# Crystal puller for 300 mm silicon

**Who and why**
- Wafer makers need dislocation-free silicon crystals with controlled oxygen for chips. They ask for a Czochralski furnace with a magnetic field on the melt.
- Premium product: yield and uptime count more than price. 30 a year.

**Output**
- Crystals for 300 mm wafers, usable body 1.8 m or longer, from at least 350 kg of silicon
- Takes stock 32-inch quartz crucibles, 813 mm outside
- Seed turns at up to 30 rpm, crucible at up to 15 rpm the other way
- At least 0.08 T at the crucible's wall
- Growth at 20 to 100 mbar with 150 l/min of argon; 0.05 mbar or less when empty

**Use**
- Runs last about four days, round the clock.
- The finished crystal leaves while the furnace stays closed and hot. It is handed over at least 1.8 m from the furnace's axis.
- People load and clean from the operating floor. There is no hall crane.
- Other machines share the ground slab; the melt must stay calm.

**The hall**
- Operating level 6,130 mm above ground, in an opening of 7,380 x 5,280 mm that we floor over
- Clear height 16 m, in every position of the machine
- Depth at ground level 8 m at most
- 90 t at most, with any foundation we supply
- 400 V three-phase, 350 kVA at most, without the magnet's separate supply
- Water: 500 l/min at 4 bar, warmed by 8 K at most

**Safety and standards**
- A broken crucible's whole charge stays inside, off cooled metal.
- No water circuit can be shut in and boil.
- ISO 14122 for access, with 1,100 mm railings; IEC 60204-1; ISO vacuum flanges

**Our shop**
- A machine builder with machining, plate and sheet work, welding, moulding, printing and leak testing. Foundries, forges, graphite, plastics, drive, vacuum and electronics suppliers are within reach.

## Design

## What the crystal asks for

A body 306 mm across and 2 m long weighs π/4 × 0.306² × 2 × 2,330 = 343 kg. I size the pulling line for 450 kg, or 4.4 kN. The seed must travel from the melt, at 6,800 above ground, to the top of a chamber that holds the whole crystal: 4,550 mm.

The heaters' supply is rated at 60 V × 3,000 A and 40 V × 1,200 A, together 228 kW. Nearly all of it ends in the cooling water. Walls between vacuum and water carry 1 + 4 = 5 bar from outside.

## Choices that set the layout

| Question | Taken | Rejected, and why |
|---|---|---|
| How to draw the seed | Cable on a turning winch | A rigid rod needs its own travel above the chamber: 11,785 + 4,550 = 16,335 mm, over the hall's 16 m |
| Magnet | Superconducting coils | Two opposed copper coils of this size need about 400 kA-turns each for 0.08 T, without iron. That is 1.2 MW a coil in a 95 x 170 section. Even if the yoke halved the ampere-turns, the pair would take 0.6 MW |
| Magnet during cleaning | Sinks 1,200 | Fixed, its top stands 1,190 above the floor and people reach over it to the crucible, 700 mm in from its edge |
| Opening the furnace | One column with two lifting, swinging arms | A gantry hangs the chamber free; its spigot's taper leads in only 9 mm |
| Foundation | Hollow concrete pedestal | A steel stand is lighter, but about 26 t of furnace then takes every shaking force alone. About 40 t of concrete cuts the acceleration from a given force by more than half, though not the slab's own motion |

From the ground up come pedestal, frame, crucible drive, base plate, chambers, lid, isolation valve, pull chamber and winch. Pumps and filter stand on the ground, joined to the furnace through bellows.

## Pulling on the axis

The 3.5 mm tungsten cable runs over a sheave to a drum of 140. Travel takes 4,550 / (π × 140) = 10.3 turns. At a pitch of 5 the cable would wander 52 mm, so a thread shifts the drum by one groove a turn and the cable leaves on the axis. A load cell carries the sheave, and the worm gear and the motor's brake hold the crystal without power. Lifting takes 4.4 kN × 0.07 m = 310 N m; the drive is rated at 520. The cable carries 4,400 / 9.6 = 460 MPa over its full circle; its strength when hot and its bending life must be proved before release.

## Getting the crystal out hot

An isolation valve with a 480 throat sits on the lid. Its shutter swings in by 90 degrees, then sinks 15 mm onto its seat. The pull chamber rises 900 and swings 75 degrees about a pivot 1,748 away, which puts the crystal 2 × 1,748 × sin 37.5° = 2,128 mm off the axis. Furnace and pull chamber each have their own argon, gauge and relief valve.

For charging, four screws latch lid and valve to the pull chamber, and all go together. The hanging heat shield then clears the chamber's rim by 185 mm. I estimate this load at 3.6 t. It puts 3.6 × 9.81 × 1.75 / 1.54 = 40 kN sideways on each hub of the arm, hence a 90 mm alloy steel shaft.

For cleaning, a three-armed spider takes the upper chamber away.

## Melt, heat and a broken crucible

The crucible stands in a three-part graphite susceptor, which can open as the quartz and graphite cool. A ball screw moves it 970 mm, and a welded bellows seals the stroke. A graphite tray under the hot zone holds about 1.21 m² × 0.15 m = 180 litres; 450 kg of melt is 175, but it sets to 450 / 2.33 = 193. Rim and collars must stand 25 higher, for 1.21 × 0.175 = 212, at the cost of insulation above them: 90 − 25 = 65 mm stay, and 45 − 25 = 20 over its gas channels, so the heat that reaches the base plate must be checked. Collars round its holes stand as high as its rim.

The chamber's 12 mm inner wall sees 0.5 × 712 / 12 = 30 MPa. Buckling is far off too: a round barrel 1,225 long stands 2.6 × 190,000 × (12 / 1,424)^2.5 / (1,225 / 1,424 − 0.04) = 3.9 MPa, against 0.5. Water leaves the main chamber's jackets at their tops and takes the air along. In the lid's neck and the pull chamber the outlets lie 50 and 130 mm below the top, so some air stays there: both jackets need a vent at the top. Every manifold valve has a 4 bar relief valve on the furnace's side, and the furnace's nipples cannot shut.

## Pieces and processes at thirty a year

| Family | Material | Process | What it asks of the shape |
|---|---|---|---|
| Chamber walls, flanges, valve | Stainless steel 316L, jackets 304L | Rolled or cut, turned, welded | Plain barrels between turned rings; valve faces cut after welding |
| Lid shells | 316L and 304L | Spun | Round, with ports bored later |
| Heaters, susceptor, tray, shield | Graphite | Turned and milled dry | Thick sections, coarse threads |
| Insulation | Rigid graphite felt, in place of the model's ceramic fibre board | Sawn, milled | Loose pieces that stack |
| Crucible carriage, magnet carriages, pull brackets | Ductile iron | Cast from foam patterns | Ribs without draft; few holdings |
| Crucible bed | Cast iron GJL-300 | Cast from a foam pattern | Foot and rail faces in one holding |
| Frame, column, arms | Structural steel S355 | Sawn or cut, welded | Pads faced after welding |
| Magnet shell | Mild steel yoke, 304L | Rolled, turned, welded | Yoke is also the vacuum wall |
| Electrodes, busbars | Copper ETP | Turned; cut and bent | Round bar with a drilled bore; flat bar on edge |
| Winch | Aluminium 6061-T6, 316L drum | Milled, turned, sawn | Bearing seats in line |
| Floors, railings, cabinets | Mild steel, DC01 | Laser, folding, sawing | Tube and folded sheet |

Thirty sets do not repay metal dies. I buy pumps, rectifier, drives, jacks, rails, ball screws, rotary feedthroughs, cold head, current leads, quartz, gas and water valves, the main vacuum valve and sensors.

## Building it

Pedestal and deck come first, then frame, magnet lift and crucible drive. Downpipes, base plate, electrodes, power cabinet and busbars follow, then column, water manifold and floor. The lower chamber goes on before the magnet drops round it; hot zone, upper chamber, lid and valve follow. Arms, pull chamber and head come next, then drive cabinet, platform and stairs, filter and pumps, and last the deck's railings. Hoses, wiring and a leak test finish it.

## Does it meet the brief?

| Target | Verdict |
|---|---|
| 30 a year, premium | Processes suit 30; not costed |
| 300 mm wafers, body 1.8 m | Met in size: 306 across; a 2 m body wound up ends 571 above the valve's roof. Dislocations and oxygen are to be tested on grown crystals |
| 350 kg charge | Met as melt: 450 kg fills to 427 of 530 mm. Packing of solid chunks to be tested |
| 813 crucible | Met, with 3 mm play all round |
| 30 and 15 rpm | Met: they ask 30 × 4 × 20 = 2,400 and 15 × 3 × 50 = 2,250 rpm of servo motors, which usually run at 3,000 |
| 0.08 T | To be tested; estimate 0.1 T |
| 20 to 100 mbar, 150 l/min | To be tested; 20 mbar needs 456 m³/h, and the pumps are rated at 3,600 |
| 0.05 mbar empty | To be tested; designed for 0.01 |
| Four-day runs | To be tested |
| Crystal out, furnace closed and hot | Arranged for by the valve; to be tested hot |
| Hand-over 1.8 m off | Met: 2,128 mm |
| Work from the floor, no crane | Lifting met by the hoists' torque: 3.6 t takes 35 kN × 10 mm / 2π = 56 N m of 1,500 / 6.28 = 239; the strength of arms and column must be worked out. Reach missed: the magnet's top sinks to 6,120, but with the lid off the chamber's rim still stands 1,425 above the floor. Loading needs a platform 1,425 − 1,100 = 325 high over the sunken magnet, which locks its drive; reach from there is to be tested |
| Calm melt | Not shown: the slab's vibration must be measured, and the answer of pedestal and frame worked out, before a test with melt |
| Floor level and opening | Level met: 6,130. Fit missed: the floor is as large as the opening, 7,380 x 5,280, so its edges must be cut back for a gap |
| 16 m height | Met: 13,450 closed, 14,350 raised |
| 8 m depth | Met: 7,225 mm |
| 90 t | Met by estimate: 78 t |
| 350 kVA | Not shown: the rectifier's 350 A and the distributor's 95 A make √3 × 400 × 445 = 308 kVA, but 228 kW and 12 kW of loss fit that only at a power factor of 240 / 242 = 0.99. The limit asks for 240 / 284 = 0.85, which the rectifier's maker must confirm |
| Water, 8 K | To be tested: the heaters' supply at its full rating alone gives 228 kW / (8.33 × 4.19) = 6.5 K; with 30 kW from the pumps and an estimated 12 kW from the rectifier it is 7.7 K. The circuits must then pass at least 483 l/min at 4 bar, so their pressure drop must be worked out |
| Spilt charge held | Missed by 13 litres once it sets; to be tested hot |
| No shut-in water | Met by layout; the relief valves open at the supply's own 4 bar, so whether they weep is to be tested; they must be set higher, once the walls are worked out for it |
| ISO 14122 | Missed: railings are 1,050 on the deck and 1,021 on the platform, not 1,100; the stair's treads rise by 548 each; the deck's ladder ends under a closed floor. Railings must rise to 1,100, and a screen must keep hands on the platform's railing, 540 from the axis, out of the turning head, which sweeps 511. Each rise of the stair needs two more treads (548 / 3 = 183). The ladder must move to a railed hatch, clear of where the spider parks and sets down the upper chamber |
| IEC 60204-1 | To be tested |
| ISO vacuum flanges | Partly met: at pumps, exhaust and argon inlet; chamber joints, gauge ports and the filter's manway are our own. The last two must become ISO; may the chamber joints stay, we ask the buyer |

Weak spots:

- The cable is a pendulum. At 6.1 m it resonates at 60/2π × √(9.81/6.1) = 12 rpm, so seed speeds near that must be avoided.
- Upper chamber and lid are held by weight, not bolts, so relief must come early. The lid's valve lifts at 0.05 bar, which is 8.4 kN under a lid and valve of about 1.6 t by estimate. Steam from a leak onto the melt may outrun it, so clamps must hold the lid, and screws within the flange the joint below, where the magnet's bore leaves only (1,690 − 1,640) / 2 = 25 mm all round. The relief must be sized for that steam.
- Ceramic fibre next to hot graphite may shed or react. Rigid graphite felt, though dearer, must replace it: hot graphite turns the fibre's silica into gases that taint the melt. The felt's purity and life need a test.
- The cold head's load at 4 K is an estimated 1 W against 1.5 W of capacity; the heat through supports and leads must be measured cold.

## A loose lid and a shallow tray

The model that follows has none of these changes yet. All of them hold up its release.

design.py (build123d, millimetres) builds the pieces and their assembly, and ends with product, the parts list, where each made piece names the folder of its shop programs. Its other words: bodies: what moves as one, the first standing still; joins: how the copies of a body hold; joints: a tree, each at 0 in the pose drawn; stops: copies that meet at the end of a range; couples: gears, screws, belts and cables; springs: their two ends; cables: drawn only; order: each copy with the way it comes from, and how far; show: about six seconds of the product at work; stands: false if it is held, hung or bolted down; mounted: what a wall, door or bench holds; in_place: wound, tied or threaded where it sits; yearly: how many are made in a year; spec: the ratings, loads, sizes and flows of such a product; turn: leaves its place by turning; drives: what moves each axis; tools: tool points with their payload; unit: two parts of one bought reducer or screw; harnesses: wires and cables with their ends, holds and runs, cut to length. Part 1 of 11:

FILE: design.py
"""IC-grade silicon crystal puller: a 300 mm magnetic Czochralski furnace on its pedestal, with operating floor, power cabinet and pumps.

The furnace axis is x = y = 0. The column stands toward +x, the pumps toward -y. Angles about z count from +x.
"""
from math import acos, atan2, cos, degrees, dist, hypot, pi, radians, sin, tan

from build123d import *


UP, DOWN, RIGHT, LEFT, BACK, FRONT = (0, 0, 1), (0, 0, -1), (1, 0, 0), (-1, 0, 0), (0, 1, 0), (0, -1, 0)
WAY = {"X": RIGHT, "Y": BACK, "Z": UP}
BOTH = (-1, 1)
CENTRE = ((0, 0),)
CUT = Mode.SUBTRACT

S235, S355, DC01, C45, CRMO = "mild steel S235", "structural steel S355", "steel DC01", "steel C45", "alloy steel 42CrMo4"
PH_STEEL, MOLY, OFHC, G10, POM = "stainless steel 17-4PH", "molybdenum", "copper OFHC", "G10 laminate", "acetal (POM)"
SS304, SS316, ALU, COPPER, BRONZE = "stainless steel 304L", "stainless steel 316L", "aluminium 6061-T6", "copper ETP", "bronze CuSn12"
GRAPHITE, IRON, GREY_IRON, PURE_ALU = "graphite", "ductile iron GJS-600", "cast iron GJL-300", "aluminium 1050-H14"
FELT = "ceramic fibre board"
WHITE, BLACK, YELLOW, GREY, PALE = "#f0f0f0 paint", "#262626 paint", "#f2d21b paint", "#8e9092 paint", "#dcdbdb paint"
SILVER, SLATE, STEEL, SATIN, DARK, CARBON = "#b9babc paint", "#5e5f60 paint", "steel", "stainless steel", "blackened steel", "graphite"

HEX_HEADS = {6: (10, 4), 8: (13, 5.3), 10: (16, 6.4), 12: (18, 7.5), 16: (24, 10), 20: (30, 12.5), 24: (36, 15), 30: (46, 18.7)}  # ISO 4017: flats, height
CAP_HEADS = {3: (5.5, 2.5), 4: (7, 3), 5: (8.5, 4), 6: (10, 5), 8: (13, 6), 10: (16, 8), 12: (18, 10), 16: (24, 14), 20: (30, 17)}  # ISO 4762: head, key
CLEAR = {3: 3.4, 4: 4.5, 5: 5.5, 6: 6.6, 8: 9, 10: 11, 12: 13.5, 16: 17.5, 20: 22, 24: 26, 30: 33}  # ISO 273, medium
COARSE = {3: 0.5, 4: 0.7, 5: 0.8, 6: 1, 8: 1.25, 10: 1.5, 12: 1.75, 16: 2, 20: 2.5, 24: 3}  # ISO 261: pitch
KEYWAY = 0.4  # depth in the hub, in widths
BACKLASH = 0.3
EDGE_BREAK, DEBURRED_D = 0.4, 50  # on cut edges that a hand meets; smaller holes are only deburred
PIPE_THREAD, PIPE_CORE, PIPE_STUD = (26.44, 1.814), 24.6, 14  # G3/4, ISO 228: diameter and pitch; its drill; the length of a nipple's stud

def polar(r, angle, about=(0, 0)):
    return about[0] + r * cos(radians(angle)), about[1] + r * sin(radians(angle))

def circle(n, d, start=0, about=(0, 0)):
    return [polar(d / 2, start + 360 * k / n, about) for k in range(n)]

def grid(u, v, about=(0, 0)):
    """The corners of a rectangle u by v; the two ends of a line if u or v is 0."""
    return sorted({(about[0] + i * u / 2, about[1] + j * v / 2) for i in BOTH for j in BOTH})

def row(n, pitch, middle=0):
    return [middle + (k - (n - 1) / 2) * pitch for k in range(n)]

def at(x=0, y=0, z=0, way=UP, turn=0):
    """A place: the piece's z points along way, and all is then turned about the upright."""
    tilt = {UP: (0, 0, 0), DOWN: (180, 0, 0), RIGHT: (0, 90, 0), LEFT: (0, -90, 0), BACK: (-90, 0, 0), FRONT: (90, 0, 0)}[way]
    return Location((x, y, z), (0, 0, turn)) * Location((0, 0, 0), tilt)

def spots(points, level, way=UP):
    """Places on the face at that level which looks along way."""
    return [at(*((level, u, v) if way[0] else (u, level, v) if way[1] else (u, v, level)), way) for u, v in points]

def ports(d, *where):
    """Places on a barrel of that diameter which look outward, each at its level and angle."""
    return [at(*polar(d / 2, angle), z, RIGHT, angle) for z, angle in where]

def plan(places):
    return [(place.position.X, place.position.Y) for place in places]

def each(frames, places):
    return [frame * place for frame in frames for place in places]

# Pedestal and deck
PED_X, PED_Y, PED_L, PED_W, DECK_Z = 595, 195, 4420, 3400, 3320
PED_WALL, PED_ROOF, PED_DOOR = 300, 400, 1600  # hollow, with a doorway toward +x
ANCHOR_HOLE = 24  # without room for the resin
PIPE_WAY, HOSE_WAYS = 260, [(-560, 880, -240, 300), (2290, 2490, 130, 1190)]  # openings in the roof, under the furnace and by the manifold
DECK_L, DECK_W, DECK_T, DECK_EDGE = 5420, 4560, 6, 72
DECK_SIDE, DECK_END = (DECK_W - PED_W) / 2, (DECK_L - PED_L) / 2
BRACKET_PITCH, BRACKET_LEG, BRACKET_ARM, BRACKET_STRUT, BRACKET_T, BRACKET_W = 800, 550, 465, 320, 28, 45
TAIL_L, TAIL_T, TAIL_HOOK, GROUT = 150, 60, 50, 10  # a hook, grouted into the pedestal; the bracket's foot bears on the wall
BRACKETS = ([at(x, PED_Y + s * PED_W / 2, DECK_Z - DECK_T, turn=90 * s) for s in BOTH for x in row(6, BRACKET_PITCH, PED_X)]
            + [at(PED_X + s * PED_L / 2, y, DECK_Z - DECK_T, turn=90 - 90 * s) for s in BOTH for y in row(5, BRACKET_PITCH, PED_Y)])
RAIL, RAIL_H = 30, 1050
RAIL_X0, RAIL_X1 = (PED_X + s * (DECK_L / 2 - 1.5 * RAIL) for s in BOTH)
RAIL_Y0, RAIL_Y1 = (PED_Y + s * (DECK_W + RAIL) / 2 for s in BOTH)
RAIL_BAY, RAIL_LEVELS = (RAIL_X1 - RAIL_X0) / 9, (DECK_Z + 600, DECK_Z + RAIL_H - RAIL / 2)
RAIL_SHORT, RAIL_LONG = 3 * RAIL_BAY, 2900

# Operating floor
FLOOR_X0, FLOOR_X1, FLOOR_Y0, FLOOR_Y1, FLOOR_Z = -2355, 5025, -2115, 3165, 6130
FLOOR_T, FASCIA_W, FASCIA_H, FLOOR_SEAM = 8, 100, 300, 1000
FLOOR_UNDER, FLOOR_SPAN, FLOOR_Y = FLOOR_Z - FLOOR_T, FLOOR_Y1 - FLOOR_Y0 - 2 * FASCIA_W, (FLOOR_Y0 + FLOOR_Y1) / 2
WELL, WELL_NOTCH_X, WELL_NOTCH_Y = 1210, -1520, 350
WELL_COLUMN_X0, WELL_COLUMN_X1, WELL_COLUMN_Y0, WELL_COLUMN_Y1 = 1690, 2400, 500, 1400
HOSE_DROP = (1900, 1470)  # where the lid's hoses pass the floor, behind the column
TIE_PITCH, TIE_HOLE, COLUMN_BAYS = 32, 11, 10  # hoses and cables are tied through pairs of holes
BEAM_TIE, LEG_TIES, POST_TIE, COLUMN_TIES, ARM_TIES, WEB_TIE = 160, (4100, 5150), 900, (3700, 5900, 8600, 9900, 11600), (9900, 10250), (950, 10800)
GAS_TIES, GAS_WEB_TIE = (9750, 10000), 10920
JOIST, JOIST_X, TRIMMER_Y, TAIL_JOIST_X = (100, 200, 6), (-1700, -1600 + FLOOR_SPAN), (-1615, 1650), (1450, 2500)
TAIL_JOIST_L = TRIMMER_Y[1] - TRIMMER_Y[0] - JOIST[0]
DECK_LADDER_X, DECK_LADDER_Y, DECK_LADDER_W, DECK_LADDER_RUN, DECK_LADDER_PITCH = 2115, -740, 500, 875, 250
DECK_LADDER_RISE = FLOOR_UNDER - JOIST[1] - DECK_Z
DECK_LADDER = at(DECK_LADDER_X, DECK_LADDER_Y, DECK_Z, turn=-90) * Rot(0, degrees(atan2(DECK_LADDER_RUN, DECK_LADDER_RISE)), 0)

# Base frame
BEAM, FRAME_R, FRAME_Z, PORTAL_Z, FOOT_T, PAD_T = 200, 1410, 3670, 5400, 20, 30
BEAM_Z, PAD_Z, FRAME_IN = FRAME_Z - BEAM / 2, FRAME_Z + PAD_T, FRAME_R - BEAM / 2
FRAME_FEET = [at(i * FRAME_R, j * FRAME_R, DECK_Z, turn=a) for i, j, a in ((-1, -1, 0), (-1, 1, 270), (1, -1, 90), (1, 1, 180))]
FOOT_HOLES, LOCATING_HOLE = [(140, 200), (200, 140)], 24.25  # one anchor fits closely and locates each foot; the concrete is drilled through it
FOOT_W, FOOT_H = 150, FRAME_Z - BEAM - DECK_Z - FOOT_T
RAKER_X, RAKER_RISE, RAKER_H, PROP_X = -1330, 1620, 170, -520
RAKER_RUN = FRAME_IN - RAKER_X
KNEE_Y, KNEE_RUN, KNEE_RISE, TIE_Z = 1210, 720, PORTAL_Z - BEAM - FRAME_Z, 4680
STAND_X, STAND_Y, STAND = 560, 400, 140  # legs under the base plate
STAND_HOLES, STAND_PAD_IN, PAD_END = grid(0, 90, (-105, 0)), 40, 122
STAND_TOPS = [at(x, y, turn=180 * (x < 0)) for x, y in grid(2 * STAND_X, 2 * STAND_Y)]
BASE_Z, BASE_TOP = 5430, 5500  # the furnace's base plate
EXHAUST_Y, DOWNPIPE_X, BRANCH_PORT_X = 555, 195, -55
DOWNPIPES, BRANCH_PORTS = (grid(0, 2 * EXHAUST_Y, (x, 0)) for x in (DOWNPIPE_X, BRANCH_PORT_X))

# Column
COLUMN_X0, COLUMN_X1, COLUMN_Y0, COLUMN_Y1, COLUMN_TOP = 1720, 2080, 520, 1380, 11960
COLUMN_X, COLUMN_Y = (COLUMN_X0 + COLUMN_X1) / 2, (COLUMN_Y0 + COLUMN_Y1) / 2
COLUMN_ANCHORS = [(x, y) for x in row(2, 560) for y in row(3, 480)]
TIE_BEAM, TIE_HOLES = (220, 210, 7, 11), grid(140, 100)  # HEA 220: width, depth, web, flange
SPIDER_PIVOT, PULL_PIVOT = (1590, 350), (1434, 1000)

# Magnet lift: four folded posts, each with a screw jack and two guide rods
POST_OUT, POST_W, POST_RETURN, POST_T, POST_SEAM, POST_TOP, POST_CAP_T = 1185, 480, 60, 10, 4210, 6060, 25
END_BUSH_D, JOURNAL_D = 50, 40
JACK_R, ROD_D, ROD_OFF, MAGNET_STROKE = 925, 50, 135, 1200
POSTS = [at(i * JACK_R, j * JACK_R, turn=a) for i, j, a in ((-1, -1, 180), (1, -1, 270), (-1, 1, 90), (1, 1, 0))]  # +x and +y point outward
POST_A, POST_B = POST_OUT - JACK_R, POST_OUT - JACK_R - POST_W
RODS = [(ROD_OFF, -ROD_OFF), (-ROD_OFF, ROD_OFF)]
JACK_W, JACK_H, JACK_OFFSET, JACK_RATIO, JACK_D, JACK_LEAD = 150, 150, 63, 24, 50, 8
JACK_HOLES = grid(100, 200, (0, 12))
JACKS = [at(i * JACK_R, j * JACK_R, PAD_Z, turn=90 + 90 * j) for j in BOTH for i in BOTH]  # the worm lies toward +y
LINE_X, LINE_Y, LINE_H, LINE_D, BEVEL = -1380, JACK_R - JACK_OFFSET, 85, 25, 170
LINE_Z, BEVEL_HOLES = PAD_Z + LINE_H, grid(130, 210)
BEVELS = [at(LINE_X, s * LINE_Y, PAD_Z) for s in BOTH]
CARRIAGE_Z, CARRIAGE_H, CARRIAGE_FOOT, GUIDE_BUSH_L = 5780, 240, -232, 150
CARRIAGES = each(POSTS, [at(z=CARRIAGE_Z, turn=45)])  # +x points away from the furnace
CARRIAGE_BUSHES, CARRIAGE_HOLES, JACK_NUT_HOLES = grid(0, 2 * hypot(ROD_OFF, ROD_OFF)), grid(0, 120, (CARRIAGE_FOOT - 42, 0)), circle(2, 104, 45)
MAGNET_Z, MAGNET_OVERRUN = 6270, POST_TOP - CARRIAGE_Z - CARRIAGE_H
ROD_STOP = CARRIAGE_Z + CARRIAGE_H - GUIDE_BUSH_L - MAGNET_STROKE - FRAME_Z - 10
BED_Y, BED_PITCH = 300, (500, 130)  # the crucible drive's bed
BED_HOLES = grid(*BED_PITCH)
SWITCH_D, SWITCH_L, SWITCH_GAP, SWITCH_EARLY = 18, 24, 4, 10  # each end switch answers 10 before its stop
DOG_Z, DOG_H = 120, 30
POST_SWITCHES = [(-ROD_OFF, CARRIAGE_Z + DOG_Z - PAD_Z + z) for z in (SWITCH_EARLY - MAGNET_STROKE - DOG_H / 2, MAGNET_OVERRUN - SWITCH_EARLY + DOG_H / 2)]
JACK = "worm gearbox screw jack 50 kN, 24:1, with turning lead screw Tr50x8 and bronze nut"
CORNER_BOX = "bevel gearbox 1:1, size 170"
MAGNET_MOTOR = "bevel gear motor 400 V 5.5 kW, 725 rpm, with brake 60 N m and encoder"

# Magnet: two opposed superconducting coils in a cryostat whose outer wall is the iron yoke
MAGNET_D, MAGNET_BORE, MAGNET_RING_D, YOKE_T = 2210, 1690, 2290, 35
YOKE_Z, MAGNET_FLOOR, MAGNET_LID, MAGNET_TOP = MAGNET_Z + 100, MAGNET_Z + 45, 7275, 7320
FORMER_Z, FORMER_H, FORMER_IN, COIL_IN, COIL_OUT, COIL_H, COIL_CHEEK = 6420, 770, 1790, 1820, 2010, 170, 20
COIL_LEVELS, COOLING_RING_T, SPACER_D, HAND_HOLE = (COIL_CHEEK, FORMER_H - COIL_CHEEK - COIL_H), 10, 1840, 160
SPACER_SPAN = FORMER_Z + COIL_CHEEK + COIL_H + COOLING_RING_T, FORMER_Z + COIL_LEVELS[1] - COOLING_RING_T
SUPPORTS, SUPPORT_D, SUPPORT_SUNK, BLADE_T = [at(*polar(955, a), turn=a) for a in range(0, 360, 60)], 60, 10, 5
FORMER_FEET = plan(SUPPORTS)
TURRET_X, TURRET_W, TURRET_Z, TURRET_TOP, COLD_HEAD_Z = -1430, 620, 6490, 7115, 6800
TURRET_T, TURRET_PLATE_T, TURRET_SCREW_X = 3, 12, -1250
TURRET_PLATES = (TURRET_Z, TURRET_TOP - TURRET_PLATE_T)
SCREEN_IN, SCREEN_OUT, SCREEN_T, SCREEN_SPAN = 1744, 2086, 4, (6370, 7235)  # the radiation screen, at about 60 K
BLANKET_IN, BLANKET_OUT, BLANKET_T = 1710, 2132, 10
STAGE_DS, STAGE_LS, LINK_T, STAGE_HOLES, SCREEN_LUGS, RING_LUG = (90, 45), (120, 240), 8, grid(0, 74), grid(300, 0), (-975, 0)
COLD_HEAD_X, COLD_HEAD_HOLES = -SCREEN_OUT / 2 - LINK_T - STAGE_LS[0], circle(4, 214, 45)
COLD_FLANGE_D, COLD_PORT_D, COLD_PORT_BORE, COLD_PORT_IN = 240, 196, 160, 15
COLD_HEAD_SEAT, PUMP_OUT_D, PUMP_OUT = at(COLD_HEAD_X, 0, COLD_HEAD_Z, LEFT), 60, (7015, 180)  # the cryostat's valve: level and angle
LEAD_D, LEADS = 40, [(z, angle) for z in (6560, 7050) for angle in row(2, 22, 180)]  # two current leads to each coil
LEAD_ROD, LEAD_OUT, LEAD_TERMINAL, HTS_L, ANCHOR_T, ANCHOR_SCREW = 8, 170, 200, 225, 23, -32
ANCHORS = [place * at(turn=180 * (place.position.Z < COLD_HEAD_Z)) for place in ports(SCREEN_OUT - 2 * SCREEN_T, *LEADS)]  # +x points between the coils
HOIST_RINGS, HOIST_RING_DEPTH, TOP_SPIGOT = circle(4, 2070, 45), 44, 15  # M24, for swivel rings of 4 t
LINE_WAY, LINE_WAY_X, HELIUM_X = (100, 190), -1335, -1360  # where the magnet's lines leave its box
COLD_HEAD = "two-stage cryocooler cold head, 1.5 W at 4.2 K"

# Base plate, electrodes and crucible drive: all within the magnet and the frame
BORE, WALL, JACKET_D, JACKET_T, FLANGE_D, FLANGE_T, CHAMBER_SEAL = 1400, 12, 1490, 8, 1640, 50, 1450
BASE_T, CHAMBER_BOLTS = BASE_TOP - BASE_Z, circle(8, 1540, 22.5)
SPIGOT_R, SPIGOT_H, LIP_H = 788, 12, 10
LIP = [(BORE / 2, 0), (SPIGOT_R + 0.5, 0), (SPIGOT_R + 3, -LIP_H)]
SIDE_POLES, BOTTOM_POLES, EXHAUSTS = grid(860, 0), grid(560, 0), DOWNPIPES + BRANCH_PORTS
BASE_WATER, BASE_LINER_D, BASE_LINER_T, BASE_POCKET = grid(0, 340, (370, 0)), BORE - 10, 12, 28
STAND_PIPE_D, AIR_DOME_D, AIR_DOME_H = 44, 72, 6  # the base plate's water leaves over a stand pipe, through a recess in the liner
SOCKET_D, WATER_TUBE_D, WATER_TUBE_L, ELECTRODE_D, SLEEVE_D, SLEEVE_T, LANCE_THREAD = 34, 27, 132, 48, 56, 12, 22
PORT_ISLANDS, STAY_D, STAY_ROWS = [(260, CENTRE), (120, SIDE_POLES + BOTTOM_POLES), (172, EXHAUSTS)], 50, row(6, 220)
LINER_STAYS = [(x, y) for x in STAY_ROWS for y in STAY_ROWS if hypot(x, y) < BASE_LINER_D / 2 - STAY_D  # the liner is plug-welded to them, against the water's pressure
               and all(dist((x, y), place) > (d + STAY_D) / 2 + 15 for d, places in PORT_ISLANDS for place in places)]
BASE_ISLANDS = [*PORT_ISLANDS, (STAY_D, LINER_STAYS)]
LANCE_IN, LANCE_OUT, NIPPLE_L, VALVE_L = ((0, 0, -60), DOWN), ((0, 18, -24), BACK), 40, 165  # the mouths of the water couplings
ISO_F = {160: (225, 153, 8, 200), 250: (335, 261, 12, 310)}  # ISO 1609: outside, recess, holes, circle
ISO_T, ISO_GAP = 16, 3.9
ISO_HOLES = {size: circle(n, d, 180 / n) for size, (_, _, n, d) in ISO_F.items()}
BAR_T, SIDE_BAR_W, BOTTOM_BAR_W, SIDE_BAR_Z, BOTTOM_BAR_Z, LUG_Z, LUG_STUD = 20, 150, 100, 4045, 3910, 4080, 74
LUG_WEB = (-58, -46)  # a socket of 85 goes on the nut beside it
CRUCIBLE_DOWN, CRUCIBLE_UP = 700, 270
SHELF_Z, SHELF_T, SADDLE_Y, SADDLE_H, NUT_BOSS_H = 4650, 40, 165, 450, 130
RIB_TIE = (-145, SHELF_T + 15)  # where a hose is tied to each rib of the carriage
SHELF_TOP, SEAL_H, SHAFT_D, SHAFT_TOP, BELT_Z, SPIN_MOTOR_Y = SHELF_Z + SHELF_T, 200, 100, 5800, 4595, -290
BELLOWS_Z, BELLOWS_TOP, BELLOWS_HOLES = SHELF_TOP + SEAL_H + 20, BASE_Z - 20, circle(4, 232, 45)
BED_FACE, BED_TOP, BED_RAIL_X, BED_RAIL_Z, BED_RAIL_L, LIFT_SCREW_Y = 225, 5400, 155, 3920, 1470, 240
BED_LOW, BED_HIGH = SHELF_Z - CRUCIBLE_DOWN, SHELF_Z + NUT_BOSS_H + CRUCIBLE_UP
BED_BLOCKS = grid(2 * BED_RAIL_X, 290, (0, SHELF_Z + SADDLE_H / 2))
SEAL_FOOT_HOLES, SERVO_HOLES, BALL_NUT_HOLES = circle(4, 232, 45), grid(140, 96), circle(4, 78, 45)
BIG_PULLEY, SMALL_PULLEY, TAKE_UP, SPIN_MOTOR_HOLE = 240, 80, 10, 68  # each motor slides by TAKE_UP to tension its belt
RIB_PITCH, RIB_MOUTH, RIB_ROOT = 2.34, 2, 0.6  # profile PJ, 40 degrees, ISO 9982
BED_BACK, BED_SWITCH_Y, UNION_D, UNION_PORTS = 365, 357, 100, (-134, -100)
UNION_SCREW_Z = BELT_Z - 30 + UNION_PORTS[0]
SCREW_HEAD, SCREW_HEAD_L = (30, 1.5), 26  # the thread by which the ball screw hangs in the motor's hub
GUARD_X, GUARD_FRONT, GUARD_H, GUARD_T, GUARD_HOLES = 131, -345, 117, 2, grid(296, 0, (0, -190))
BED_SWITCHES = [(0, SHELF_Z + NUT_BOSS_H / 2 - PAD_Z + z) for z in (SWITCH_EARLY - CRUCIBLE_DOWN - DOG_H / 2, CRUCIBLE_UP - SWITCH_EARLY + DOG_H / 2)]
# Profile rails by size: width, height, hole pitch, screw. Their blocks: width, length, height over the rail's foot, holes across, along, screw
GUIDE_RAILS = {35: (34, 29, 80, 8), 45: (45, 38, 105, 12), 65: (63, 53, 150, 16)}
GUIDE_BLOCKS = {35: (70, 138, 55, 50, 72, 8), 45: (120, 140, 60, 100, 80, 12), 65: (170, 290, 90, 142, 110, 16)}
CRUCIBLE_SEAL = "magnetic-fluid rotary feedthrough, hollow shaft 100 with clamp, angular contact bearings, water cooled"
CRUCIBLE_MOTOR = "servo motor 400 V 1 kW with brake 8 N m, absolute encoder and planetary reducer 50:1 with thrust bearings, slotted flange, threaded clamp hub or keyed shaft"
CRUCIBLE_SCREW, WATER_UNION = "ball screw 40 x 10 with flanged nut", "rotary union for water, two passages, with valveless coupling nipples and standing inner pipe"

# Main chamber: the lower barrel stays on the base plate, the spider lifts the upper one by its lugs
SPLIT_Z, RIM_Z, LID_Z, COLLAR_D, COLLAR_H = 6150, 7425, 7555, 1660, 140
SPIDER_REACH, SPIDER_IN, SPIDER_PARKED = hypot(*SPIDER_PIVOT), degrees(atan2(-SPIDER_PIVOT[1], -SPIDER_PIVOT[0])), -85
LUG_ANGLES = [SPIDER_IN + 60 + 120 * k for k in range(3)]
LOWER_WALL, UPPER_WALL = (BASE_TOP + FLANGE_T, SPLIT_Z - FLANGE_T), (SPLIT_Z + FLANGE_T, RIM_Z)
# Water goes once round the lower barrel. In the upper one it goes round the collar, down one half of the jacket and up the other.
# It leaves each space at the top, and takes the air along; the baffles' gap of 1 lets air from half to half. Level and angle:
LOWER_WATER, COLLAR_IN, UPPER_OUT = [(LOWER_WALL[1] + 19, angle) for angle in row(2, 10)], (7380, 52), (7460, 60)
SEAL_CHANNEL_TOP, LOWER_PORT_DEPTH, WATER_GAP_R = LID_Z - 40, 30, (BORE + JACKET_D) / 4 + (WALL - JACKET_T) / 2
COLLAR_PASSES, LOWER_PORTS = [(SEAL_CHANNEL_TOP - 9, angle) for angle in row(2, 6, 232)], [polar(770, angle) for _, angle in LOWER_WATER]
BAFFLE_L = LOWER_WALL[1] - LOWER_WALL[0] - 5
BAFFLES = [(LOWER_WALL[1] - BAFFLE_L, 0), *((UPPER_WALL[1] - k * BAFFLE_L, angle) for k in (1, 2) for angle in (142, 322))]
LUG_R, LUG_W, LUG_H = FLANGE_D / 2 - 7, 200, 108

# Hot zone for a 32 inch crucible
ZONE_D, SIDE_FELT_D, POLE_TOP, LINER_D, ZONE_TOP, ZONE_TOP_D, ZONE_MOUTH = 1380, 1300, 5790, 1120, 7300, 1340, 950
TRAY_T, TRAY_H, TRAY_WALL, FELT_T, FELT_RIB, SHAFT_SLEEVE_L = 15, 165, 20, 90, 20, 400
FELT_TOP, DRAINS = BASE_TOP + TRAY_H + FELT_T, [(x, y * (1 - 195 / EXHAUST_Y)) for x, y in EXHAUSTS]
POLE_PAIRS, POLE_COLLAR = grid(SIDE_POLES[1][0] + BOTTOM_POLES[1][0], 0), (SIDE_POLES[1][0] - BOTTOM_POLES[1][0], 140)  # one collar round two posts: their pitch, its width
HEATER_IN, HEATER_OUT, HEATER_Z, HEATER_TOP, HEATER_SLOTS = 940, 1000, 6400, 7050, 12
HEATER_T, HEATER_FOOT_D, HEATER_LEG, HEATER_SLOT, HEATER_BRIDGE, BOTTOM_HEATER = 30, 770, 160, 14, 100, (700, 180)
BOTTOM_HEATER_T, TRACK_PITCH, TRACK_SLOT, TRACK_SLOTS = 16, 45, 10, 6  # slots from the middle to each pole
POST_THREAD, POST_SOCKET, POST_TAPPED = (42, 3), 78, 68
CRUCIBLE_Z, CRUCIBLE_D, CRUCIBLE_H, CRUCIBLE_T, MELT_Z, CRYSTAL_D = 6620, 813, 530, 14, 6800, 306
CRUCIBLE_OUT = [(0, 0), (120, 0, 600), (CRUCIBLE_D / 2, 80, 150)]
CRUCIBLE_PLAY = 3  # all round in the susceptor: arc-fused quartz is no truer
SEGMENTS, SEGMENT_GAP, SUSCEPTOR_R = 3, 1, CRUCIBLE_D / 2 + CRUCIBLE_PLAY + 25
SUSCEPTOR_SEAT, TRAY_RIM, TRAY_DEPTH = [(250, -40), (405, 30)], 60, 100  # the cone on which it stands, and the tray's top and foot, from the crucible's floor
CRUCIBLE_IN = [(0, CRUCIBLE_T), (118, CRUCIBLE_T, 586), (CRUCIBLE_D / 2 - CRUCIBLE_T, 91, 136)]

# Lid. Its fittings, the valve and the head's drive are set out on axes turned by LID_TURN
LID_TURN, LID_D, LID_T, THROAT, NECK_D, NECK_FLANGE_Z, VALVE_Z = -30, 1710, 40, 480, 630, 8160, 8225
LID, DOME_Z = at(turn=LID_TURN), LID_Z + LID_T
DOME_R, DOME_GAP = 830, 32
DOME = DOME_R, 46, (180, 185, 190, 195, 200), 11  # radius, height of the skirt, the knuckle's radii from the rim inward, slope
LID_JACKET_T, NECK_T = 10, 10  # for 4 bar of water
NECK_Z, NECK_JACKET_Z, NECK_BOLTS, NECK_SUNK = 7850, 7880, circle(8, 684, 22.5), 40
CAMERA_R, CAMERA_Z, CAMERA_ANGLE, PYROMETER_ANGLE = 425, 7875, -176, 158
CAMERA = at(*polar(CAMERA_R, CAMERA_ANGLE), CAMERA_Z, turn=CAMERA_ANGLE) * Rot(0, degrees(atan2(CAMERA_R - CRYSTAL_D / 2, CAMERA_Z - MELT_Z)), 0)
PYROMETER = at(*polar(745, PYROMETER_ANGLE), 7715, turn=PYROMETER_ANGLE) * Rot(0, 30, 0)
LID_PIPE_R, LID_PIPE_Z, LID_PIPE_FROM, LID_PIPE_ARC, ROUND_STUB_L = 765, 7790, 165, 103, 36
LID_HEADER, HEADER_STUBS, HEADER_LEGS = LID * at(160, -470, 7945), grid(600, 0), (105, 127)
KNUCKLE_PORT, KNUCKLE_SEAT = LID * at(*polar(806, -49), 7726, turn=-49) * Rot(0, 62, 0), 44
FEED_PIPE = [(320, 0, 35), (440, 0, 35), *((LID_HEADER.inverse() * KNUCKLE_PORT * at(z=z)).position for z in (125, 0))], 60  # corners, radius
LID_IN, LID_OUT = (DOME_Z + 24, 44), (8110, 60)  # the lid's water: level and angle
NECK_WELLS = [(8070, LID_TURN), (8040, -88)]  # blind sockets for temperature probes
LID_GAS, LID_RELIEF = [(8020, 85), (8020, 110)], (8000, 35)  # the furnace's own gauge, argon and relief valve, under the isolation valve
PORT_D, PORT_IN, PORT_OUT, ARGON_VALVE_L = 40, 30, 70, 150
CAMERA_HOLES = circle(3, 162, 30)
NECK_PORTS = [(PUMP_OUT_D, *LID_RELIEF), *((PORT_D, *place) for place in LID_GAS)]

# Heat shield and its two lifts; in a lift's frame +x points away from the furnace
SHIELD_R, SHIELD_STROKE, HANGER_Z, SHIELD_FOOT = 635, 200, 7430, 6840
SKIRT_D, SKIRT_T, SKIRT_L = ZONE_MOUTH - 6, 12, 310
LIFT_BASE, LIFT_FLOOR, LIFT_CROSSHEAD, LIFT_TOP, LIFT_FACE = 7895, 7930, 8440, 8745, -165
SHIELD_LIFTS = [at(*polar(SHIELD_R, LID_TURN + a), turn=LID_TURN + a) for a in (0, 180)]
SHIELD_SCREW, SHIELD_RAIL_X, SHIELD_RAIL_L, SHIELD_LEDGE, SHIELD_BLOCK_Z = (108, -112), 22, 350, LIFT_CROSSHEAD - 150, LIFT_CROSSHEAD - 75
LIFT_CEILING, LIFT_FOOT_HOLES = LIFT_CROSSHEAD + 25 + SHIELD_STROKE, grid(60, 0, (120, LIFT_FACE - 12))
SHIELD_SWITCHES = [(SHIELD_SCREW[0], LIFT_CROSSHEAD - LIFT_FLOOR + z) for z in (5, SHIELD_STROKE + 10)]
CROSSHEAD_FACE = LIFT_FACE + GUIDE_BLOCKS[35][2]
SHIELD_NUT_HOLES = 2, 48, 45  # number, circle, angle; the crosshead stands on the nut's flange
SHIELD_DRIVE = "servo motor 230 V 200 W with brake 1.3 N m, encoder, planetary reducer 50:1 and ball screw 20 x 5"
SHIELD_GUIDE = "profile rail size 35 x 350 with long block"

# Isolation valve: a flat box in which the shutter swings aside, behind the throat
VALVE_R, VALVE_PARK, VALVE_PLATE, VALVE_TOP, VALVE_WALL, VALVE_LIFT = 412, 660, 30, 8430, 12, 15
VALVE_PIVOT, SHUTTER_D, SHUTTER_Z = (345, VALVE_PARK / 2), 524, VALVE_Z + VALVE_PLATE + VALVE_LIFT
VALVE_ARM, VALVE_BEARING = hypot(*VALVE_PIVOT), degrees(atan2(VALVE_PIVOT[1], VALVE_PIVOT[0]))
VALVE_SWING, VALVE_SEAT_D = 90, THROAT + 30
SHUTTER_PARK = polar(VALVE_ARM, VALVE_BEARING + 180 - VALVE_SWING, VALVE_PIVOT)
VALVE_SHAFT, VALVE_DRIVE = LID * at(*VALVE_PIVOT, SHUTTER_Z + 45, turn=VALVE_BEARING + 180 - VALVE_SWING), LID * at(*VALVE_PIVOT, VALVE_TOP)
CHANNEL_D, CHANNEL_OFF, CHANNEL_Z, CHANNEL_END = 16, 270, 16, 935  # water is led round the throat, in the valve's floor
VALVE_WATER, REFLECTOR_D, REFLECTOR_T = grid(2 * CHANNEL_OFF, 0, (0, 800)), 464, 2
VALVE_WINDOWS, VALVE_COVER_BOLTS, VALVE_DRIVE_HOLES = (-178, -78), circle(6, 584), grid(84, 84)
SHUTTER_BOLTS = grid(50, 0, (VALVE_ARM - 50, 0))
LEAD_IN = 12, 25  # of the locating blocks: run, rise
LATCH_BLOCK, LATCH_Z, LATCH_L = 45, 28, 75
LATCH_ANGLES = (-101, -11, 139, 94)  # they enclose the centre of gravity of lid and valve, 115 off the axis toward 57
VALVE_BORE = 80  # of the actuator's cylinder
VALVE_ACTUATOR = f"pneumatic swing-and-lift actuator, bore {VALVE_BORE}, 90 degrees, 15 mm, with vacuum shaft seal, 24 V valves and end switches"
SIGHT_GLASS = "weld-in quartz viewport, 63 clear"

# Column plates; the rails are screwed to the thick front plate
COLUMN_Z, COLUMN_FRONT_T, COLUMN_T, COLUMN_CAP_T = DECK_Z + 40, 40, 16, 40
COLUMN_H, COLUMN_W, COLUMN_DEPTH, CAP_Z = COLUMN_TOP - COLUMN_Z, COLUMN_Y1 - COLUMN_Y0, COLUMN_X1 - COLUMN_X0, COLUMN_TOP + COLUMN_CAP_T
COLUMN_WINDOWS, COLUMN_EYE = [(110, 1885, 8925), (140, 1900, 10190)], (900, 11475)
PLATFORM_XS = (1800, 2025)
PLATFORM_BOLTS = [(x, z) for x in PLATFORM_XS for z in row(3, 270, 10660)]

# The two lifts: a hollow shaft in two or three guided brackets hangs on a ball screw, and an arm swings on it
LIFT_SHAFT, LIFT_BORE, BRACKET_H, HUB_H, HUB_REACH, THRUST_H, NUT_HOUSING_H = 90, 56, 140, 130, 275, 22, 140
PULL_STROKE, PULL_SWING, SPIDER_STROKE = 900, 75, 1600
PULL_BRACKETS, PULL_HUBS, PULL_NUT_Z = (8535, 10100), (8750, 10290), 10760  # the brackets' middles, the hubs' undersides, the nut's seat
SPIDER_BRACKETS, SPIDER_HUBS, SPIDER_NUT_Z = (7430, 8500, 9990), (7645, 8100), 10320  # the middle bracket keeps the loaded span short
PULL_CRANK, LIFT_BLOCK_L = 265, GUIDE_BLOCKS[65][1]  # the pull arm's blocks stand so far above their brackets, level with the hubs
COLLAR_L = PULL_HUBS[0] - THRUST_H - PULL_BRACKETS[0] - BRACKET_H / 2
BLOCK_FACE, SPIDER_RAIL_Y, LANDING_GAP = COLUMN_X0 - GUIDE_BLOCKS[65][2], 600, 2
PULL_RAIL_L = PULL_BRACKETS[1] - PULL_BRACKETS[0] + LIFT_BLOCK_L + PULL_STROKE + LANDING_GAP
SPIDER_RAIL_L = SPIDER_BRACKETS[-1] - SPIDER_BRACKETS[0] + LIFT_BLOCK_L + SPIDER_STROKE
PULL_RAILS = [at(COLUMN_X0, PULL_PIVOT[1], PULL_BRACKETS[0] + PULL_CRANK - LIFT_BLOCK_L / 2 - LANDING_GAP, turn=-90)]
SPIDER_RAILS = [at(COLUMN_X0, SPIDER_RAIL_Y, SPIDER_BRACKETS[0] - LIFT_BLOCK_L / 2, turn=-90)]
STOP_H, STOP_W, STOP_ARM_T = 28, 124, 12
STOP_ARM, STOP_SWITCHES = GUIDE_BLOCKS[65][0] / 2 + SWITCH_GAP + SWITCH_L, grid(0, STOP_H + 2 * SWITCH_EARLY, (-33, 0))
STOP_HOLES = grid(90, 0)
LIFT_STOPS = [rail * at(z=(length + s * (length + STOP_H)) / 2) * Rot(0, turn, 0)
              for s in BOTH for (rail,), length, turn in ((PULL_RAILS, PULL_RAIL_L, 0), (SPIDER_RAILS, SPIDER_RAIL_L, 180))]
LIFT_SWITCHES = [stop * at(STOP_ARM, *STOP_SWITCHES[k], RIGHT) for stop, k in zip(LIFT_STOPS, (1, 0, 0, 1))]  # all lie between the rails
SWITCH_WAYS = [tuple((place * at(z=112)).position)[1:] for place in LIFT_SWITCHES]
LIFT_BLOCKS = [at(COLUMN_X0, y, z + rise, turn=-90) for y, levels, rise in ((PULL_PIVOT[1], PULL_BRACKETS, PULL_CRANK), (SPIDER_RAIL_Y, SPIDER_BRACKETS, 0)) for z in levels]
PULL_REACH, PULL_IN = hypot(*PULL_PIVOT), degrees(atan2(-PULL_PIVOT[1], -PULL_PIVOT[0]))
PULL_ARM, SPIDER = at(*PULL_PIVOT, turn=PULL_IN), at(*SPIDER_PIVOT, turn=SPIDER_PARKED)  # +x runs along the arm
HUBS = each([PULL_ARM], [at(z=z) for z in PULL_HUBS]) + each([SPIDER], [at(z=z) for z in SPIDER_HUBS])
SWING_TOPS, LIFT_NUTS = each(HUBS[1::2], [at(z=HUB_H)]), [at(*PULL_PIVOT, PULL_NUT_Z), at(*SPIDER_PIVOT, SPIDER_NUT_Z)]
SWING_MODULE, SWING_TEETH, PINION_TEETH, GEAR_Z, GEAR_H, GEAR_SCREW_Z, GEAR_FLATS = 4, 48, 22, 105, 36, 61, 140
PINION_X = SWING_MODULE * (SWING_TEETH + PINION_TEETH) / 2
PINION_BORE, PINION_KEY, PINION_H = 38, 10, 60  # the loaded spider takes 340 N m here, 90 MPa on the key
SWING_DRIVES, HOISTS = each(SWING_TOPS, [at(PINION_X)]), spots([PULL_PIVOT, SPIDER_PIVOT], CAP_Z)
SWING_CASE_D, SWING_CASE_H, SWING_FLANGE_T = 180, 100, 22
SWING_HOLES, HOIST_HOLES, LIFT_NUT_HOLES = grid(150, 56), grid(200, 200), circle(6, 100)
CLAMP_X, SLIT = -64, 6
ARM_BOX, ARM_Z, ARM_TOP, ARM_KNEE, ARM_END, ARM_END_Z = 150, 8750, 11045, 8830, 1345, 9750
ARM_WINDOWS = [[(790, 10860), (910, 10860), (910, 10760)], [(820, 10210), (1200, 10210), (1200, 10480)],
               [(590, 9810), (1040, 9810), (690, 10000), (590, 10000)], [(590, 9520), (850, 9645), (590, 9645)], [(840, 9450), (950, 9450), (1130, 9630), (1000, 9630)]]
SADDLE_HOLES = [(y, z) for y in row(2, 190) for z in row(3, 570, (ARM_TOP - ARM_END_Z) / 2)]
SPIDER_Z, SPIDER_BEAM_W, SPIDER_BEAM_H, SPIDER_HEX, PRONG_R, HOOK_R = 7710, 80, 130, 140, 925, 900
WEB_ROOT, WEB_TIP, SPIDER_WALL = 455, 140, 8
HOOK_T, HOOK_PIN, HOOK_EYE, HOOK_TAIL, HOOK_OPEN, HOOK_SLOT = 30, (-50, 0), 25.25, 70, 12, 250
HOOK_LOCK_D, HOOK_LOCK_OUT, HOOK_LOCKS = 10, 24 * 360, [polar(62, -angle, HOOK_PIN) for angle in (0, HOOK_OPEN)]
HOIST = "worm gear motor 400 V 1.5 kW, 60 rpm, with brake 20 N m, encoder, thrust bearings and hollow shaft with clamp hub"
SWING_MOTOR = "cycloidal gear motor 400 V 200 W, 600 N m at 1.5 rpm, with hypoid input stage, brake 2 N m and encoder"
LIFT_SCREW, LIFT_RAIL = "ball screw 50 x 10, cut to length, with flanged nut", "profile rail size 65 with long flanged roller block, 570 kN and 22 kN m static"
SCREW_FOOT_Z, HOIST_HUB_H, SCREW_END, LOCK_NUT_H = 5700, 178, 222, 41.8
HOOKS = [SPIDER * at(SPIDER_REACH, 0, SPIDER_Z, turn=a) * at(HOOK_R) for a in (-60, 60, 180)]

# Pull chamber
PULL_D, PULL_BORE, PULL_WALL, PULL_TOP, PULL_CAP_D = 686, 630, (VALVE_TOP + 60, 11730), 11785, 742
PULL_T = 8  # buckles at 17 bar; water and vacuum give 5
HATCH_Z, HATCH_ANGLE, HATCH_R, HATCH_D, HATCH_TUBE, HATCH_T = 8865, -125, 450, 396, 300, 22
HATCH = at(*polar(HATCH_R, HATCH_ANGLE), HATCH_Z, FRONT, HATCH_ANGLE + 90)  # +z points out, +y up
HATCH_PIN, HATCH_KNOB, HATCH_OPEN, HEEL = -HATCH_D / 2 - 30, (HATCH_D / 2 - 16, 0), 105, 28
HATCH_STOP = polar(17, HATCH_OPEN + HEEL + 180, polar(22, HATCH_OPEN + HEEL + 90))  # the pin that the lugs' heels meet
RISER_ANGLE, RISER_LEVELS, RISER_Z, RISER_TOP = -153, (9310, 10925, 11535), 9100, 11620
RISER, RISER_X, RISER_Y, RISER_PLUG_IN = at(*polar(PULL_D / 2, RISER_ANGLE), turn=RISER_ANGLE), 36, -76, 10
PULL_OUT, METER_TOP = (11600, 70), 520  # water comes in through the flow meter, and leaves at this level and angle
RELIEF_Z, RELIEF_ANGLE = 11380, 156
GAUGE_PORT, ARGON_PORT = (-180, -180), (60, 240)  # the gauge lifts out past the spool's flange
ROUGHING, ANGLE_VALVE_D, ANGLE_VALVE_STUB, ANGLE_VALVE_PORT = (11250, 95), 48, 40, (60, 0, 60)  # the roughing valve: level and angle
RELIEF = at(*polar(545, RELIEF_ANGLE), RELIEF_Z, FRONT)
METER = at(*polar(PULL_D / 2, 145), turn=145)

# Pull head. The spool, the feedthrough and the rotation motor stand still; all above the pulley turns
SPOOL_TOP, HEAD_SEAL_TOP, HEAD_PULLEY_Z, HEAD_PLATE_Z, HOUSING_Z, HOUSING_TOP, TOWER_TOP = 12055, 12210, 12245, 12320, 12350, 12668, 13150
SPOOL_HOLES, HEAD_SEAL_HOLES, HEAD_FLANGE_HOLES, MOTOR_PLATE_HOLES = circle(4, 240, 45), circle(4, 214, 45), circle(4, 104, 45), circle(3, 136)
HEAD_MOTOR_X, HEAD_MOTOR_HOLES, HEAD_PULLEY = 255, circle(4, 100, 45), 4 * SMALL_PULLEY
HOUSING_X0, HOUSING_X1, HOUSING_Y, HOUSING_WALL, TOWER_X, TOWER_D = -150, 220, 210, 34, 48, 280
HOUSING_X, HOUSING_L = (HOUSING_X0 + HOUSING_X1) / 2, HOUSING_X1 - HOUSING_X0
HOUSING_FEET = grid(HOUSING_L - 24, 2 * HOUSING_Y - 24, (HOUSING_X, 0))
HOUSING_HOLES = HOUSING_FEET + grid(HOUSING_L - 20, 0, (HOUSING_X, 0)) + grid(0, 2 * HOUSING_Y - 20, (HOUSING_X, 0))
DRUM_X, DRUM_Z, DRUM_D, DRUM_PITCH, CABLE_D, SHEAVE_D, SHEAVE_Z = 100, 12510, 140, 5, 3.5, 170, 12930  # on the cable's middle line
FORK = at(SHEAVE_D / 2, 0, SHEAVE_Z)
DRUM, SHEAVE = at(DRUM_X, 0, DRUM_Z, BACK), FORK * at(way=BACK)
WINCH_HOLES, TRAVERSE_HOLES, WEIGHT_HOLES = grid(130, 130), grid(0, 100), grid(0, 28)
WEIGHTS = each([LID], spots(grid(60, 0, (350, -190)), HOUSING_Z))  # two upright bars that trim the head's balance
LOBE_X, LOBE_Y, LOBE_R = -380, -390, 250  # the steel head plate reaches out opposite the winch, as its counterweight
HEAD_PLATE_X, HEAD_PLATE_Y = 260, 225  # its edges on the winch's side
HEAD_EAR_X0, HEAD_EAR_X1, HEAD_EAR_Y0, HEAD_EAR_Y1 = -265, -170, 150, 400  # its ear for the terminal box
SLIP_RING_Z, CONDUIT_TOP, CONDUIT_R, CONDUIT_FOOT = 13250, 13440, 540, 12108
CONDUIT_PATH = [(x, 0, z - SPOOL_TOP) for x, z in ((-160, SPOOL_TOP - 22), (-160, CONDUIT_FOOT), (-CONDUIT_R, CONDUIT_FOOT), (-CONDUIT_R, CONDUIT_TOP), (-25, CONDUIT_TOP))], 45
SEED_UP, SEED_DOWN, CRYSTAL_BODY, CHUCK_Z, CHUCK_H, SEED_SEAT = 2900, 1650, 1300, 8480, 240, 30
DRUM_TURN = 360 / (pi * DRUM_D)  # degrees for a millimetre of cable
DRUM_TURNS, DRUM_GROOVE, DRUM_L = 16, (1.2, 2.1), 100  # the groove's depth and its width at the root
DRUM_KEY, DRUM_KEY_SEAT, CABLE_HOLE, PIN_L = 8, 8.5, 4.2, 80
SPLINE_D, SPLINE_NUT_D, SPLINE_NUT_L, SPLINE_FLANGE_T, SPLINE_HOLES, DRUM_END = 40, 64, 86, 14, circle(4, 86, 45), DRUM_L / 2 + 6
GUIDE_SEAT_D, FORK_SLOT, FORK_GUIDE, FORK_GUIDE_D, SHEAVE_W, SHEAVE_RIB = 42, 36, (0, 54), 10, 28, 4
FORK_RELIEFS, FORK_RELIEF_W, FORK_RELIEF_R, FORK_RELIEF_TOP = grid(54, 0), 26, 7, 24  # beside the lands of the sheave's fork
SLIDING_D, KEEPER = 24.98, [(14, 26)]  # slides in a 6005's bore; the screws of the washers that keep the sheave's pin in
FORK_TOP = TOWER_TOP - 80 - SHEAVE_Z
KEYHOLE = [(-10, -20, 7), (10, -20, 7), (10, 57), (15, 62, 7), (15, 124, 7), (-15, 124, 7), (-15, 62, 7), (-10, 57)]  # in the seed chuck
HEAD_SEAL = "magnetic-fluid rotary feedthrough, flanged hollow shaft 40, angular contact bearings"
RELIEF_VALVE = "overpressure relief valve DN50 with weld end, opens at 0.1 bar"
HEAD_MOTOR = "servo motor 230 V 750 W with encoder and planetary reducer 20:1"
BALL_SPLINE = "stainless ball spline 40, 600 N m, with flanged and wiped nut, vacuum grease and machined ends"
WINCH = "servo motor 230 V 400 W with brake 1.3 N m, absolute encoder and two-stage worm reducer 1600:1, hollow shaft with key and clamp hub, vacuum shaft seal cartridge"
SLIP_RING, HEAD_GAUGE = "slip ring, 4 x 10 A and 16 signal ways, with tube clamp", "capacitance vacuum gauge 1333 mbar, 24 V, M30x1.5 with O-ring"

# Yellow platform: two trusses on two cantilevers from the column's side
PLAT_X0, PLAT_X1, PLAT_Y0, PLAT_Y1, PLAT_Z, PLAT_BEAM_W, PLAT_BEAM_H = 590, 2870, -750, -10, 11190, 60, 90
PLAT_UNDER, PLAT_DECK, PLAT_MID, PLAT_TOP, PLAT_POST = PLAT_Z - PLAT_BEAM_H, PLAT_Z + 4, 11800, 12215, 50

PLAT_X, PLAT_Y, PLAT_L, PLAT_W = (PLAT_X0 + PLAT_X1) / 2, (PLAT_Y0 + PLAT_Y1) / 2, PLAT_X1 - PLAT_X0, PLAT_Y1 - PLAT_Y0
TRUSS_Z, TRUSS, PLAT_FOOT_Z, PLAT_WALL_Y = 10850, 70, 10290, COLUMN_Y0 - 20
TRUSS_X0, TRUSS_X1, TRUSS_RISE = PLATFORM_XS[0] - TRUSS / 2, PLATFORM_XS[1] + TRUSS / 2, PLAT_UNDER - TRUSS_Z
TRUSS_LONG, TRUSS_SHORT, TOE_H, PLAT_BAY = 1060, 650, 74, PLAT_W + 2 * PLAT_POST
PLAT_RAILS, PLAT_RAIL_OFF = (PLAT_MID, PLAT_TOP - 22.5), (PLAT_POST + 25) / 2
PLAT_TUBE = PLAT_UNDER - PLAT_FOOT_Z + TRUSS / 2
PLAT_STRUT_RUN, PLAT_STRUT_RISE = PLAT_W - TRUSS, TRUSS_Z + 5 - PLAT_FOOT_Z - 15
LANDING_XS, LANDING_Y = (PLAT_X0 + 2 * PLAT_BAY, PLAT_X1), PLAT_WALL_Y + PLAT_BEAM_W / 2  # a railed landing reaches to the side of the ladder
LANDING_END, GATE_BAR, GATE_L = LANDING_Y + TRUSS / 2, 25, 510
GATE = at(PLAT_X1 - PLAT_RAIL_OFF, LANDING_Y - PLAT_RAIL_OFF, sum(PLAT_RAILS) / 2)
SAFETY_GATE = "self-closing safety gate for an opening of 550, ISO 14122, with weld-on spring hinge"

# Yellow ladder and the steep stair behind the column
STAY_L, STAY_H, STILE_T = 255, 60, 30
LADDER_X, LADDER_W, LADDER_Z, LADDER_TOP, LADDER_PITCH, LADDER_STAYS = COLUMN_X1 + STAY_L + 25, 620, 9660, 12715, 269, (9860, 11850)
RUNG, RUNG_L = 35, LADDER_W - STILE_T
STAIR_X, STAIR_RUN, STAIR_RISE, STAIR_LINKS, STAIR_T, STAIR_BAR = 4400, 325, 548, 6, 20, 26
STAIR_Z, STAIR_YS, STAIR_POST_X, STAIR_STAYS = FLOOR_Z + 40, row(2, COLUMN_W - STAIR_T, COLUMN_Y), COLUMN_X1 + STAY_L, row(3, 300, 9130)
STAIR_LEAN, STAIR_LOBE = degrees(atan2(STAIR_RUN, STAIR_RISE)), (112, 200, 80)
STAIRS = [at(STAIR_X, y, STAIR_Z) * Rot(0, -STAIR_LEAN, 0) for y in STAIR_YS]  # +z runs up the slope, +x out of it
HANDRAIL_OFF, HANDRAIL_FROM, STANCHIONS = 545, 775, (2.5, 5.5)

# Steps beside the furnace
STEPS_X, STEPS_W, STEPS_Y, STEPS_TOP, STEPS_HOOP, STEPS_RUN, STEPS_RISE, STEPS_TUBE = -300, 920, -1320, 1380, 315, 105, 250, 36
STEPS_FIRST, STEPS_DEPTH = 210, STEPS_HOOP + 3 * STEPS_RUN
STEPS_SIDES = spots(grid(STEPS_W, 0, (STEPS_X, STEPS_Y)), FLOOR_Z)
HOOP_PATH = [(0, 0, 0), (0, 0, STEPS_TOP - STEPS_TUBE / 2), (0, -STEPS_HOOP, STEPS_TOP - STEPS_TUBE / 2), (0, -STEPS_HOOP, 0)], 110
STRINGER_PATH = [(0, -STEPS_DEPTH, 0), (0, -STEPS_DEPTH, STEPS_FIRST), (0, STEPS_RUN - STEPS_HOOP, STEPS_FIRST + 4 * STEPS_RISE)], 110

# Cabinets. In a cabinet's frame the origin is the middle of its lower front edge, and the doors look toward -y
SHEET, JAMB, LINTEL, MULLION, DOOR_GAP, DOOR_PIVOT, LOCK_IN = 2, 55, 60, 50, 4, 12, 35
DOOR_OPEN = 2 * degrees(atan2(DOOR_GAP + DOOR_PIVOT, DOOR_PIVOT))
POWER_W, POWER_D, POWER_H, POWER_LEG, POWER_X, POWER_Y = 1195, 690, 1800, 130, -462, -2890
POWER, POWER_VENTS, VENT = at(POWER_X, POWER_Y, POWER_LEG), [(360, 260), (360, 1390)], 223
FAN_D, FAN_DEPTH = 172, 68  # slim: 42 stay free before the rectifier, as much area as the fan's mouth
POWER_SIDES = [POWER * at(-POWER_W / 2), POWER * at(POWER_W / 2, POWER_D, turn=180)]
POWER_DOOR_W = (POWER_W - MULLION) / 2 - JAMB - 2 * DOOR_GAP
DRIVE_W, DRIVE_D, DRIVE_H, DRIVE_X = 530, 780, 1265, 2415
DRIVE, DRIVE_DOOR_W, DRIVE_LOCKS = at(DRIVE_X, COLUMN_Y - DRIVE_D / 2, 6762), DRIVE_W - 2 * JAMB - 2 * DOOR_GAP, row(2, 700)
DRIVE_HOLES = grid(600, 1000, (DRIVE_D / 2, DRIVE_H / 2))
DOORS = [cabinet * at(s * (w / 2 - JAMB - DOOR_GAP - DOOR_PIVOT), DOOR_PIVOT, h / 2) * Rot(0, 90 + 90 * s, 0)
         for cabinet, w, h, s in ((POWER, POWER_W, POWER_H, -1), (POWER, POWER_W, POWER_H, 1), (DRIVE, DRIVE_W, DRIVE_H, 1))]
LOCKS = [door * at(w - DOOR_PIVOT - LOCK_IN, -DOOR_PIVOT, z, BACK)
         for door, w, levels in zip(DOORS, (POWER_DOOR_W, POWER_DOOR_W, DRIVE_DOOR_W), ([0], [0], DRIVE_LOCKS)) for z in levels]
RECTIFIER_X, RECTIFIER_Y, RECTIFIER_HOLES, GLAND_HOLES = -175, -2550, grid(480, 540), grid(470, 0)
CAM_LOCK = "clip-in quarter-turn cam lock 22 with double-bit insert"
DOOR_SWITCH_Y, POWER_SWITCHES, DRIVE_SIDE_T = 32, grid(180, 0, (0, LINTEL + 28)), 3  # the seat of the door switches
DRIVE_SWITCH = (100 - DRIVE_W / 2, DRIVE_H / 2)
BUTTON_D, BUTTON_L, BUTTON_STROKE, POWER_BUTTON = 22, 45, 5, (20, 1270)
COLUMN_BUTTONS = [(1990, z) for z in (7500, 4700, 11800)]  # over operating floor, deck and platform
BUTTONS = [*spots(COLUMN_BUTTONS, COLUMN_Y0, FRONT), POWER * at(POWER_BUTTON[0], POWER_D - SHEET, POWER_BUTTON[1], BACK)]
STOP_BUTTON = "clip-in emergency stop switch 22 with yellow collar, latching, two break contacts 24 V 2 A, M12 plug"

# Switchgear. In a panel's frame the origin is the middle of the mounting plate's face, which looks toward -y
PANEL_STAND_OFF = 30
